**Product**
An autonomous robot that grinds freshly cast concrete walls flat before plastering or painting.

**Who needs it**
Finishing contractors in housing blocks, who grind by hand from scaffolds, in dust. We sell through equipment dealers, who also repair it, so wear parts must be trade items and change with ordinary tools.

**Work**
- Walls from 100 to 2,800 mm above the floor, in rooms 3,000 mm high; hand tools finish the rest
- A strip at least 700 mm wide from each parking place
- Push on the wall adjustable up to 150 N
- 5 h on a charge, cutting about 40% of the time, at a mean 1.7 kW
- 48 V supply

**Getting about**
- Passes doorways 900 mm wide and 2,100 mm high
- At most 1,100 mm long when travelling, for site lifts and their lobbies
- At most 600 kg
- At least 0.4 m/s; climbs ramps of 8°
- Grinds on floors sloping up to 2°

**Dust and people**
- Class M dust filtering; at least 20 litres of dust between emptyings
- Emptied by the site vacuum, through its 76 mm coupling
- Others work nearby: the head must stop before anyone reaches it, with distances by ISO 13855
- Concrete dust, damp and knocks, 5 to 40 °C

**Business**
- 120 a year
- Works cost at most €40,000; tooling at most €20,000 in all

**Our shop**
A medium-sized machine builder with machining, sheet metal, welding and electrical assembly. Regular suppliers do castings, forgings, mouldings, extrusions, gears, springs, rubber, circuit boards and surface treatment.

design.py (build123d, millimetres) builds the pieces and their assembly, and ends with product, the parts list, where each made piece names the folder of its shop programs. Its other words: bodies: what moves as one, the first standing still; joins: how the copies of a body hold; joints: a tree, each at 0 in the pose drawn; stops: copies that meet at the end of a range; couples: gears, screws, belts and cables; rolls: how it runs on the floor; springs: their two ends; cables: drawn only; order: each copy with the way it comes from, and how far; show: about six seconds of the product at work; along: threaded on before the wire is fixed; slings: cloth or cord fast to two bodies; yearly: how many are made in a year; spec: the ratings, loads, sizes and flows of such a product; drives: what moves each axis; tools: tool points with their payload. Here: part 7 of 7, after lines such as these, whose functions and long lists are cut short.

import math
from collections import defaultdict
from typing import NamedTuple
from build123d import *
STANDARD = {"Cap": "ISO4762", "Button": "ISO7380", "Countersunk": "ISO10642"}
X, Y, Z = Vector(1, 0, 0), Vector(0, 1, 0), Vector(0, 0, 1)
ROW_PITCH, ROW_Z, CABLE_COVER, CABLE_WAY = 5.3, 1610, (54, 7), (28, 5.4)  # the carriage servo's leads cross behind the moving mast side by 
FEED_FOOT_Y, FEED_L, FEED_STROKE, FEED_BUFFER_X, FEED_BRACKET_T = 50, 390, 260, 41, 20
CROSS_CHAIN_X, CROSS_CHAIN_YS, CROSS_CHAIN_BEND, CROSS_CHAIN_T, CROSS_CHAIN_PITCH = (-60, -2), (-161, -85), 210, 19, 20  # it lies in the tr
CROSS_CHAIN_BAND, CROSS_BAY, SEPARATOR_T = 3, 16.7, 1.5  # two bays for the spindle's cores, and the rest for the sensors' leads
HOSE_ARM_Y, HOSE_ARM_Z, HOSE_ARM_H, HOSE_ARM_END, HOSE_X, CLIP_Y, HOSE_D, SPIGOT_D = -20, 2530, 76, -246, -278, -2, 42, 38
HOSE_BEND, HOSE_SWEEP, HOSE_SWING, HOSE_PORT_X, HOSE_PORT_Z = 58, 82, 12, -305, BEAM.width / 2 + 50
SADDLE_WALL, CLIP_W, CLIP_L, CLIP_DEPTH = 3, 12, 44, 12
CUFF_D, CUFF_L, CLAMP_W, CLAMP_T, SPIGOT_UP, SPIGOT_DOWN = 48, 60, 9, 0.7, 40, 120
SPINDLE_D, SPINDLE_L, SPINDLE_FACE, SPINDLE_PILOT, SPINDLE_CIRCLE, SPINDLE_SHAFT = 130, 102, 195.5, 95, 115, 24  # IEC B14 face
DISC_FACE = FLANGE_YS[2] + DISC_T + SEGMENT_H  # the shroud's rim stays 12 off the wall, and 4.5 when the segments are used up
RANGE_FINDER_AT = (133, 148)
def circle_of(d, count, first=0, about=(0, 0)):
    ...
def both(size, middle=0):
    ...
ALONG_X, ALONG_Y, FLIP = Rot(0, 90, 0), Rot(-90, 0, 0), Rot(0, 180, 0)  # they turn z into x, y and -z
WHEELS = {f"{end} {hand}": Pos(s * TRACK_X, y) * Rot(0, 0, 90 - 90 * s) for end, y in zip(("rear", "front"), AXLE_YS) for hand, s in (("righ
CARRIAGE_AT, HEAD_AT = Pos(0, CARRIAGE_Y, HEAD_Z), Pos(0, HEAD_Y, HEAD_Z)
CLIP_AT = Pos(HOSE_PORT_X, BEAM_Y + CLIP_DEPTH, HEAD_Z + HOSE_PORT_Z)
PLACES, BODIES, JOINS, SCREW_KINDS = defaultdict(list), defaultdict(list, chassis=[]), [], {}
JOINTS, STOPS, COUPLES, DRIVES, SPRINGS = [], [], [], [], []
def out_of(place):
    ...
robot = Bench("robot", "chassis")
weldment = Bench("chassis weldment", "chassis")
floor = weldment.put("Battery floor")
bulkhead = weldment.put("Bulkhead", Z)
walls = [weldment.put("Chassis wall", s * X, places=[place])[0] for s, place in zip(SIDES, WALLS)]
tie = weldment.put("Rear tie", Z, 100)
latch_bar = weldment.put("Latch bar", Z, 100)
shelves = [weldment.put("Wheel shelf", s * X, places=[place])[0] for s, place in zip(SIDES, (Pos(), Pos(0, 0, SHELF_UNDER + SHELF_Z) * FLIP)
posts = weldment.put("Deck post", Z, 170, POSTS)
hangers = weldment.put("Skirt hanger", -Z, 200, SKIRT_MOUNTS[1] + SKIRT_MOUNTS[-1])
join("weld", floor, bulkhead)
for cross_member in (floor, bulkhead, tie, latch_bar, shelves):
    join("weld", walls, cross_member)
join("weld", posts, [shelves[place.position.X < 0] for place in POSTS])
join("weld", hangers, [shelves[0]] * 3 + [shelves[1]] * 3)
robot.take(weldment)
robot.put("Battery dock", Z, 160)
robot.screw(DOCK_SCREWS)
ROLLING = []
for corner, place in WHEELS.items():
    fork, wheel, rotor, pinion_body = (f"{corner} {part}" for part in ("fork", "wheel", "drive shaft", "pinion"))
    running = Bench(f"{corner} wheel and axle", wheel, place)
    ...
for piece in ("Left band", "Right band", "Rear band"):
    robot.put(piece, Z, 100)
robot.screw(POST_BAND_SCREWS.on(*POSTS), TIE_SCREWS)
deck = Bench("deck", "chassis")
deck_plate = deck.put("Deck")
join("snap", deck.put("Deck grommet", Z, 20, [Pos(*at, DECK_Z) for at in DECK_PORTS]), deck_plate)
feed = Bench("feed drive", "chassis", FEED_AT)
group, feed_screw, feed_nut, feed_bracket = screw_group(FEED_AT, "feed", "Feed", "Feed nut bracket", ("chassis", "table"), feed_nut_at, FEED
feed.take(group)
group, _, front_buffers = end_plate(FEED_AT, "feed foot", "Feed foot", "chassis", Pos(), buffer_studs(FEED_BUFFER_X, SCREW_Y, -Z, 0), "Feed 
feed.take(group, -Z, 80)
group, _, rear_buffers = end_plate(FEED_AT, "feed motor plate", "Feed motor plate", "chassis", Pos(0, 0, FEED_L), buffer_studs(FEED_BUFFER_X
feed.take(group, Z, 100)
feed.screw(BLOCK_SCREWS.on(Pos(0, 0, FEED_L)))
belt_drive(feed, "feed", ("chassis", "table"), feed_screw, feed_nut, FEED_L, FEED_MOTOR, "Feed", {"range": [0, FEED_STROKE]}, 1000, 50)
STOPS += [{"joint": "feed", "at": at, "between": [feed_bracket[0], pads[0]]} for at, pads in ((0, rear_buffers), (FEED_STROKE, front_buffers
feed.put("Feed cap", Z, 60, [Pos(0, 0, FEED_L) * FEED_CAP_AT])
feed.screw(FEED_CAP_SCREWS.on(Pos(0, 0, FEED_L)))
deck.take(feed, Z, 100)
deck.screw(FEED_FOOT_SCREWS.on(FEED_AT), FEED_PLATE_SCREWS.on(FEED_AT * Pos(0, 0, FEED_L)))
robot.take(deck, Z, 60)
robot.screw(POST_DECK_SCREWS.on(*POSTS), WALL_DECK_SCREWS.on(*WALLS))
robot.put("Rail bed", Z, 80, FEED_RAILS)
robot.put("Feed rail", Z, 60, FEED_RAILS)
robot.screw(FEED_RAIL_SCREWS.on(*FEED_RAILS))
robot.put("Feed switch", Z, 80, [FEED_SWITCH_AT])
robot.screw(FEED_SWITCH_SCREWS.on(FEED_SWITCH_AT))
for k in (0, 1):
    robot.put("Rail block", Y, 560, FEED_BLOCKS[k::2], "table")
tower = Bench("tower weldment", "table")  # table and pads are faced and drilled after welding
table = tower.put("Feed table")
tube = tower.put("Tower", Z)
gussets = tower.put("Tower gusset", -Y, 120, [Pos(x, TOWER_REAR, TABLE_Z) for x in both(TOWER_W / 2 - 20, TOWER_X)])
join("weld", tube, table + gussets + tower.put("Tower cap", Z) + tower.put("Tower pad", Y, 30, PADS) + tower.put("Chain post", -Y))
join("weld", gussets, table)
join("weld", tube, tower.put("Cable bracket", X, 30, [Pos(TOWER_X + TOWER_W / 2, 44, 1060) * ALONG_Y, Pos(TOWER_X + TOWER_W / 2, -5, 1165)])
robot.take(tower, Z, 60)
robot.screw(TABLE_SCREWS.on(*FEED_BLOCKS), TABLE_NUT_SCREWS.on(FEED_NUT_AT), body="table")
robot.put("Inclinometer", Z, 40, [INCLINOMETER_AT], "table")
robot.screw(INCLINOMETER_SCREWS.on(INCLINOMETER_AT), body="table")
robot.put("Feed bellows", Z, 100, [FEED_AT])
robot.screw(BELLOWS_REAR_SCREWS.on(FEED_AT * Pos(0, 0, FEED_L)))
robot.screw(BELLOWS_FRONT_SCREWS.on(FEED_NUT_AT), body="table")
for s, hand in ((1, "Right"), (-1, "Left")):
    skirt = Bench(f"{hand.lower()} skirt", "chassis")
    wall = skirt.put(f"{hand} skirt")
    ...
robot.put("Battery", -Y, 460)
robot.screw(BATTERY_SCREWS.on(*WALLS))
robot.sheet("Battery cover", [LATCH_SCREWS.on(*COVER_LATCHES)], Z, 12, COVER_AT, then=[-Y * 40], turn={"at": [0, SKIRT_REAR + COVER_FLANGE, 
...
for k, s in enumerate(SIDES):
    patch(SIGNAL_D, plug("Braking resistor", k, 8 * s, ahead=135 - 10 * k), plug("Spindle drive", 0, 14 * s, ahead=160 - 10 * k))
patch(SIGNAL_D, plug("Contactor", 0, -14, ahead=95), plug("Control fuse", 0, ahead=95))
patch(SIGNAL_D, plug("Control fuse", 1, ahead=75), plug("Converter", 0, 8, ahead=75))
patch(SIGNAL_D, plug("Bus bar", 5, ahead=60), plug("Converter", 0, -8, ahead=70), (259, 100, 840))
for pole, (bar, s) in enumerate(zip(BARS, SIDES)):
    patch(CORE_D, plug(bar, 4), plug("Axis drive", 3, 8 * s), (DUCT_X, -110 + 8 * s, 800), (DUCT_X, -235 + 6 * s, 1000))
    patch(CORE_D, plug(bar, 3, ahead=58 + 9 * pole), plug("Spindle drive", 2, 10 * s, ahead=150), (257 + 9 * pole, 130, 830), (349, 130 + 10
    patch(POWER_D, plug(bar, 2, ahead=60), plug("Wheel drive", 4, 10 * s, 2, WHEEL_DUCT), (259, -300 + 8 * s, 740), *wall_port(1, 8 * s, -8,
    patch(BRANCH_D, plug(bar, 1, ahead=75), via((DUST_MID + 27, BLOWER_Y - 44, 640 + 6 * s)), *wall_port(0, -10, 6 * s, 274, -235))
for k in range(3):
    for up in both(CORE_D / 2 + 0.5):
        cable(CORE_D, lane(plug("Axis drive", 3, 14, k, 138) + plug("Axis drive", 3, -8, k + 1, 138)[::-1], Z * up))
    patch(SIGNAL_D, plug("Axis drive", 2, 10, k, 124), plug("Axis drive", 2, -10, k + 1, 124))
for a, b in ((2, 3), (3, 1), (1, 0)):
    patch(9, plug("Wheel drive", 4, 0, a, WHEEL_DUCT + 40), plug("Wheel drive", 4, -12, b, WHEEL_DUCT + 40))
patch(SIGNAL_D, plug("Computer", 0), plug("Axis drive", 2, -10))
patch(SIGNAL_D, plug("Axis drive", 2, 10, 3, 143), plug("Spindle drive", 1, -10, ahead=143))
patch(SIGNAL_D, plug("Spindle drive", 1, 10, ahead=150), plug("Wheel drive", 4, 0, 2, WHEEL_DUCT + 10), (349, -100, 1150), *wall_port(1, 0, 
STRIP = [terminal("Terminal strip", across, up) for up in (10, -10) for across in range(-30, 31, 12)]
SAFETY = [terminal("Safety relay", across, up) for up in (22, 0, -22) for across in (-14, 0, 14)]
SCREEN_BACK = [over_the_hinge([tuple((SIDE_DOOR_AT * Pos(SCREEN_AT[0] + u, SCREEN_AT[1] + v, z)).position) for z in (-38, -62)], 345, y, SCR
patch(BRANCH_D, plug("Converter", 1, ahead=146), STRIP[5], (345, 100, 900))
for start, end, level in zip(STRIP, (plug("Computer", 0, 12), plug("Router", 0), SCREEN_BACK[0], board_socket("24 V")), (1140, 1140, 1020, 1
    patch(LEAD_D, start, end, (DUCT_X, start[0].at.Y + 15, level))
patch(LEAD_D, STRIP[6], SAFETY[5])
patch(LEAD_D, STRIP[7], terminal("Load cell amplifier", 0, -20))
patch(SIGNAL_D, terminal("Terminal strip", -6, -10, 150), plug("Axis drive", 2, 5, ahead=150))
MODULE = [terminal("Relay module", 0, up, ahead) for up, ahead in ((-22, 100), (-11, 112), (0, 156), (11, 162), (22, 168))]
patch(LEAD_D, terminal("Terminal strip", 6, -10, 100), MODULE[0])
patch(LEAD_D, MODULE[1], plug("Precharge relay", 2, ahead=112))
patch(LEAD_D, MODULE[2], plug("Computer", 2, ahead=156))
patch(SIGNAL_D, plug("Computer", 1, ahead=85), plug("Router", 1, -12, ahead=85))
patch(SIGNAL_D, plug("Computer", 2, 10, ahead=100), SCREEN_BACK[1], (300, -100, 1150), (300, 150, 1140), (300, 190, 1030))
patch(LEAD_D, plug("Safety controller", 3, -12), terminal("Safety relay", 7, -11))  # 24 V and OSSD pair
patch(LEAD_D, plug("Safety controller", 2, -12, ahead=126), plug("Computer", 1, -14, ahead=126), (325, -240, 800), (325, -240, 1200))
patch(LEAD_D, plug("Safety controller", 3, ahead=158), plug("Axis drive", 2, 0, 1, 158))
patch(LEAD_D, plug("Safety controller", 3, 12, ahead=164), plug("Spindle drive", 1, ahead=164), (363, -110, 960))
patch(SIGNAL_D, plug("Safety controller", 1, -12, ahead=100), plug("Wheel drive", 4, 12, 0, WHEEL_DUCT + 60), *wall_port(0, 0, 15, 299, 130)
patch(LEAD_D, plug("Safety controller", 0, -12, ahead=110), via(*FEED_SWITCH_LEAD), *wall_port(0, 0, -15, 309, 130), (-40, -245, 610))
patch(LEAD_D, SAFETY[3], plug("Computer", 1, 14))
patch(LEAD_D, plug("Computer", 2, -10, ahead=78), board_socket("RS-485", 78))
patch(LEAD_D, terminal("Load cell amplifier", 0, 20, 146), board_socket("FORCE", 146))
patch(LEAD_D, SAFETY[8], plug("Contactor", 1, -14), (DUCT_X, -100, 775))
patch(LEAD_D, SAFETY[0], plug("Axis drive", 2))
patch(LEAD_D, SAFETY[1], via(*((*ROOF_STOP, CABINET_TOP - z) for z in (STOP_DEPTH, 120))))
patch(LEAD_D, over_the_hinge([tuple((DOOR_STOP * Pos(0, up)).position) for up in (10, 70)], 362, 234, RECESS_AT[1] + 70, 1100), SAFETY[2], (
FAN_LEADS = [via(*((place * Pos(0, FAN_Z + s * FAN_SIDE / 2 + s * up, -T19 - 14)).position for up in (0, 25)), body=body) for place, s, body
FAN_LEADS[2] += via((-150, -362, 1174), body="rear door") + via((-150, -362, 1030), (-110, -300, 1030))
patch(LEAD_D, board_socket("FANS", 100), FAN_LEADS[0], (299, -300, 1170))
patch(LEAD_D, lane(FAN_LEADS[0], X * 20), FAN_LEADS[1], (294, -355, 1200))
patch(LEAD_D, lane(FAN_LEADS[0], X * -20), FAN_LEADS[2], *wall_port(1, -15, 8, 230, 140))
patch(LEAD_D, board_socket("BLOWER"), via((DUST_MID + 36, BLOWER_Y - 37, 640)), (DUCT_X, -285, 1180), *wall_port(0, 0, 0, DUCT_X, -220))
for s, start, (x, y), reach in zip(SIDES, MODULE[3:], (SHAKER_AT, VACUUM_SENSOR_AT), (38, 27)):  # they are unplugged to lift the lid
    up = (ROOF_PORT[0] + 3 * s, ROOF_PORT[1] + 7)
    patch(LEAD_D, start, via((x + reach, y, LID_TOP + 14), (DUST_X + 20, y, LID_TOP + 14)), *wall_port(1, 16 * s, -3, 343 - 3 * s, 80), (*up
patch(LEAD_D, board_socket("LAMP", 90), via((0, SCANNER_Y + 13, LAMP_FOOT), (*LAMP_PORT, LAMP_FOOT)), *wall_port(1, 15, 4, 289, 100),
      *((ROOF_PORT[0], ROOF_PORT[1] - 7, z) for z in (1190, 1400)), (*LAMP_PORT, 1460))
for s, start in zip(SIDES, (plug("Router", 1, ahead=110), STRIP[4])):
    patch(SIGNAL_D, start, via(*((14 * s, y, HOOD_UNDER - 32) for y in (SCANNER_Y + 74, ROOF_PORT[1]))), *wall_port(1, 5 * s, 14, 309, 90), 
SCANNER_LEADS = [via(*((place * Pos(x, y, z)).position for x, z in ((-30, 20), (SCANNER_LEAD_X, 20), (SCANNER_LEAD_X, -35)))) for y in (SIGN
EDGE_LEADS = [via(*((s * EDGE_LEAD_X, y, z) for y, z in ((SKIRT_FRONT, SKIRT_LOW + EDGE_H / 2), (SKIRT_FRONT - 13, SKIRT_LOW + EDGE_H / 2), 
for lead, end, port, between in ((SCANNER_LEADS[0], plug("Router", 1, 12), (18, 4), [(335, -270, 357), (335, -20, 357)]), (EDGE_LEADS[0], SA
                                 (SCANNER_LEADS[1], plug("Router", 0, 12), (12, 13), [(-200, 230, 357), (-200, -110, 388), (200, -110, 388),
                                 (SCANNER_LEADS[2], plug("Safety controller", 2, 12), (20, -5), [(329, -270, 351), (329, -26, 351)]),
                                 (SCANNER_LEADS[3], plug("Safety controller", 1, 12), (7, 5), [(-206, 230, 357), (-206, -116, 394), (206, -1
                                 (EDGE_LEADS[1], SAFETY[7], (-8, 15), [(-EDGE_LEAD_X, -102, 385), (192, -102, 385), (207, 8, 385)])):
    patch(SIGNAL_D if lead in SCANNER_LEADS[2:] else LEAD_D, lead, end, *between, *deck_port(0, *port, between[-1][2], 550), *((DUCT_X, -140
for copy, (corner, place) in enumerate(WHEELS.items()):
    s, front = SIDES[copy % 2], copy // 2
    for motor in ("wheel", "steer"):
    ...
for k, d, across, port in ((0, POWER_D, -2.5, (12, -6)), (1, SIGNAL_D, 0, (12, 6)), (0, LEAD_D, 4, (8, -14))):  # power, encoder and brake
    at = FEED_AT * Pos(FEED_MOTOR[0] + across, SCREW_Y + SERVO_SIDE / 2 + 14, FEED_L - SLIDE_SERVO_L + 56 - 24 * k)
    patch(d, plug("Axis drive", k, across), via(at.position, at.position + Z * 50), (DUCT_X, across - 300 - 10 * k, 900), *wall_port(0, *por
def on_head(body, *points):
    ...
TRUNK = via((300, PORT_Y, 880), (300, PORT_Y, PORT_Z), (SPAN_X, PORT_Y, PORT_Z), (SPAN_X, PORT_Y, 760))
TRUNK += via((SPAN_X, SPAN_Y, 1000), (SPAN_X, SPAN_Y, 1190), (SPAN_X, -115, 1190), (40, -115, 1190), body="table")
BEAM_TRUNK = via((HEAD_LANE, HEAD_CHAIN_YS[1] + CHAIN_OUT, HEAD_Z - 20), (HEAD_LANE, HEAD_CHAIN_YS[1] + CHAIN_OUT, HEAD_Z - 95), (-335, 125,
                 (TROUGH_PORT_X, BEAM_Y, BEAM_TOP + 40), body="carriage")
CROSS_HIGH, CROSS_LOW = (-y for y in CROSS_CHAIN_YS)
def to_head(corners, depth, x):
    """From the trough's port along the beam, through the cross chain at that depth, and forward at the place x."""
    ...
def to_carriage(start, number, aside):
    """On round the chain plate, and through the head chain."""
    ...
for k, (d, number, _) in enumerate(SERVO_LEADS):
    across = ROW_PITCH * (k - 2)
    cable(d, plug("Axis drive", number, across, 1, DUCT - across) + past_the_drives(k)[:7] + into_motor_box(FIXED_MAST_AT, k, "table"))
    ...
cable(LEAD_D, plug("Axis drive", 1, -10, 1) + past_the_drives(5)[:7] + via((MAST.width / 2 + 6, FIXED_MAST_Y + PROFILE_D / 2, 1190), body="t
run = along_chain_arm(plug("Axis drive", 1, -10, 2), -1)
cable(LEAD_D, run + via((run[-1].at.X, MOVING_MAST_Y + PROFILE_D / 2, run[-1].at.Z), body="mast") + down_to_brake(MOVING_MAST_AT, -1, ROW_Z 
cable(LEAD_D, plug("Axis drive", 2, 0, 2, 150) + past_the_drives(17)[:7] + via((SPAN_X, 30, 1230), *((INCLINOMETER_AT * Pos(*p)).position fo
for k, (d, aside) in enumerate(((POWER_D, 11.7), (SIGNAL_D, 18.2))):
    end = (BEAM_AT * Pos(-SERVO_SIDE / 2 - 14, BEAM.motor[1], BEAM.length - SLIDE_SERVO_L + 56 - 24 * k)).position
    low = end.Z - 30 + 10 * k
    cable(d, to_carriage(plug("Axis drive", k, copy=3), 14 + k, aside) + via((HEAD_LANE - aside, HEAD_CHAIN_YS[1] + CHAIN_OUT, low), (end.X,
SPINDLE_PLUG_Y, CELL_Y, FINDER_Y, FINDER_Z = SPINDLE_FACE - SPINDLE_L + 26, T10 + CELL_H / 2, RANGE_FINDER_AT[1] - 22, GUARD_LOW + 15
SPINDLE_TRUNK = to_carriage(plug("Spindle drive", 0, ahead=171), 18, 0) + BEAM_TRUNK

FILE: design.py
BAYS = [1 + CROSS_CHAIN_BAND - CROSS_CHAIN_X[1] + k * (CROSS_BAY + SEPARATOR_T) for k in range(3)]  # where each begins; a cable has a tenth of its diameter as play
for k, aside in enumerate(circle_of(2.05 * CHAIN_CORE_D, 6, 90)):
    x = ROW_PITCH * (k - 2.5)
    run = to_head(lane(SPINDLE_TRUNK, (0, *aside)), BAYS[k // 3] + 1.1 * CHAIN_CORE_D * (k % 3 + 0.5), x)
    cable(CHAIN_CORE_D, run + on_head("head", (x, SPINDLE_PLUG_Y, CROSS_HIGH), (x, SPINDLE_PLUG_Y, SPINDLE_D / 2 + 10)))
for k, (start, end) in enumerate((
        (terminal("Load cell amplifier", 0, 0, 152), [(0, CELL_Y, 90), (0, CELL_Y, 34)]),
        (board_socket("LEFT"), [(-20, 28, 70), (-RANGE_FINDER_AT[0], 25, 10), *((-RANGE_FINDER_AT[0], y, FINDER_Z) for y in (25, FINDER_Y))]),
        (board_socket("RIGHT"), [(RANGE_FINDER_AT[0], 25, 100), *((RANGE_FINDER_AT[0], y, FINDER_Z) for y in (25, FINDER_Y))]))):
    aside, x = -10.4 - 1.1 * LEAD_D * k, 20 + 6 * k
    cable(LEAD_D, to_head(to_carriage(start, (12, 13, 16)[k], aside) + lane(BEAM_TRUNK, X * -aside), BAYS[2] + 1.1 * LEAD_D * (k + 0.5), x) + on_head("cross slide", (x, 24 + 6 * k, CROSS_HIGH), *end))

# ---------------------------------------------------------------- the suction hose, from the bin's lid over its saddle to the shroud
# An antistatic stretch hose, 0.9 m slack and 4.5 m drawn out. It is clamped at both cuffs, on the saddle and in the trough's port, and slides nowhere. Each span takes up its own strokes:
# lid to saddle 0.4 to 2 m for 1.5 m at most, saddle to port 0.34 to 1.7 m for 1.33 m, port to shroud 0.16 to 0.8 m for 0.62 m.
ARCH = [Pos(HOSE_X, CLIP_Y, HOSE_ARM_Z - HOSE_BEND) * Rot(turn, 0, 0) * Pos(0, 0, HOSE_BEND) * ALONG_Y for turn in range(90, -91, -30)]
THROUGH_CLIP = [CLIP_AT * Rot(0, 0, HOSE_SWING) * Pos(0, -HOSE_SWEEP, HOSE_SWEEP) * Rot(turn, 0, 0) * Pos(0, 0, -HOSE_SWEEP) * ALONG_Y for turn in (-80, 0)]
THROUGH_CLIP += [CLIP_AT * Pos(0, y) * ALONG_Y for y in both(-CLIP_W / 2)]
lay(HOSE_D, [("chassis", LID_CUFF_AT.position + Z * CUFF_L, Z), *(("mast", place.position, out_of(place)) for place in ARCH),
             *(("carriage", place.position, out_of(place)) for place in THROUGH_CLIP), ("head", (HEAD_AT * port_end).position - Y * CUFF_L / 2, Y)])

product = {
    "name": "Autonomous concrete wall grinding robot",
    "yearly": 120,
    "pieces": {
        **{name: {"folder": name.lower().replace(" ", "_"), "material": material, "finish": finish} for material, finish, names in MADE for name in names.split(", ")},
        **BOUGHT,
        **{name: {"bought": f"{STANDARD[kind]} M{d}x{length}"} for name, (kind, d, length) in SCREW_KINDS.items()},
    },
    "bodies": BODIES,
    "joins": JOINS,
    "joints": JOINTS,
    "stops": STOPS,
    "couples": COUPLES,
    "drives": DRIVES,
    "springs": SPRINGS,
    "slings": [["Mast chain-1", "table", "mast"], ["Head chain-1", "mast", "carriage"], ["Cross chain-1", "carriage", "cross slide"],  # energy chains of hinged links, which roll over their bends
               ["Feed bellows-1", "chassis", "table"]],
    "rolls": {"along": [0, 1, 0], "wheels": ROLLING},  # steered, it rolls any way
    "tools": [{"on": disc[0], "at": head.point(0, DISC_FACE, 0), "payload_kg": 0}],  # it carries nothing; its load is the push on the wall
    "cables": CABLES,
    "order": robot.steps,
    "show": [
        {"move": {"roll": 250}, "seconds": 0.8},
        {"move": {"feed": FEED_STROKE}, "seconds": 0.8},
        {"light": True, "seconds": 0.2},
        {"move": {"lift": 380, "carriage": 680, "spindle": 1440, "float": -14}, "seconds": 1.2},
        {"move": {"cross": 230, "spindle": 2160}, "seconds": 0.6},
        {"move": {"lift": -1000, "carriage": -690, "spindle": 4320}, "seconds": 2},
        {"move": {"cross": -230, "spindle": 5040}, "seconds": 0.7},
        {"move": {"lift": 0, "carriage": 0, "spindle": 6480}, "seconds": 1.4},
        {"move": {"cross": 0, "float": 0, "feed": 0}, "seconds": 0.8},
        {"move": {f"{corner} steer": 90 for corner in WHEELS}, "seconds": 0.8},
    ],
    # The feed's brake holds 1470 N against the 300 N of that slope, with the power off too.
    # Rated at 600 kg at most, 5 h on a charge and 150 N on the wall. Disc and blower run for some 40% of a shift, which gives the mean power; an unbroken full cut takes 3.5 kW and lasts 2.3 h.
    "spec": {"grams": 600000, "size": [820, 960, None], "volts": 48, "watts": 1700, "run_hours": 5, "loads": [{"on": disc[0], "newtons": 150, "way": [0, -1, 0]}]},
}
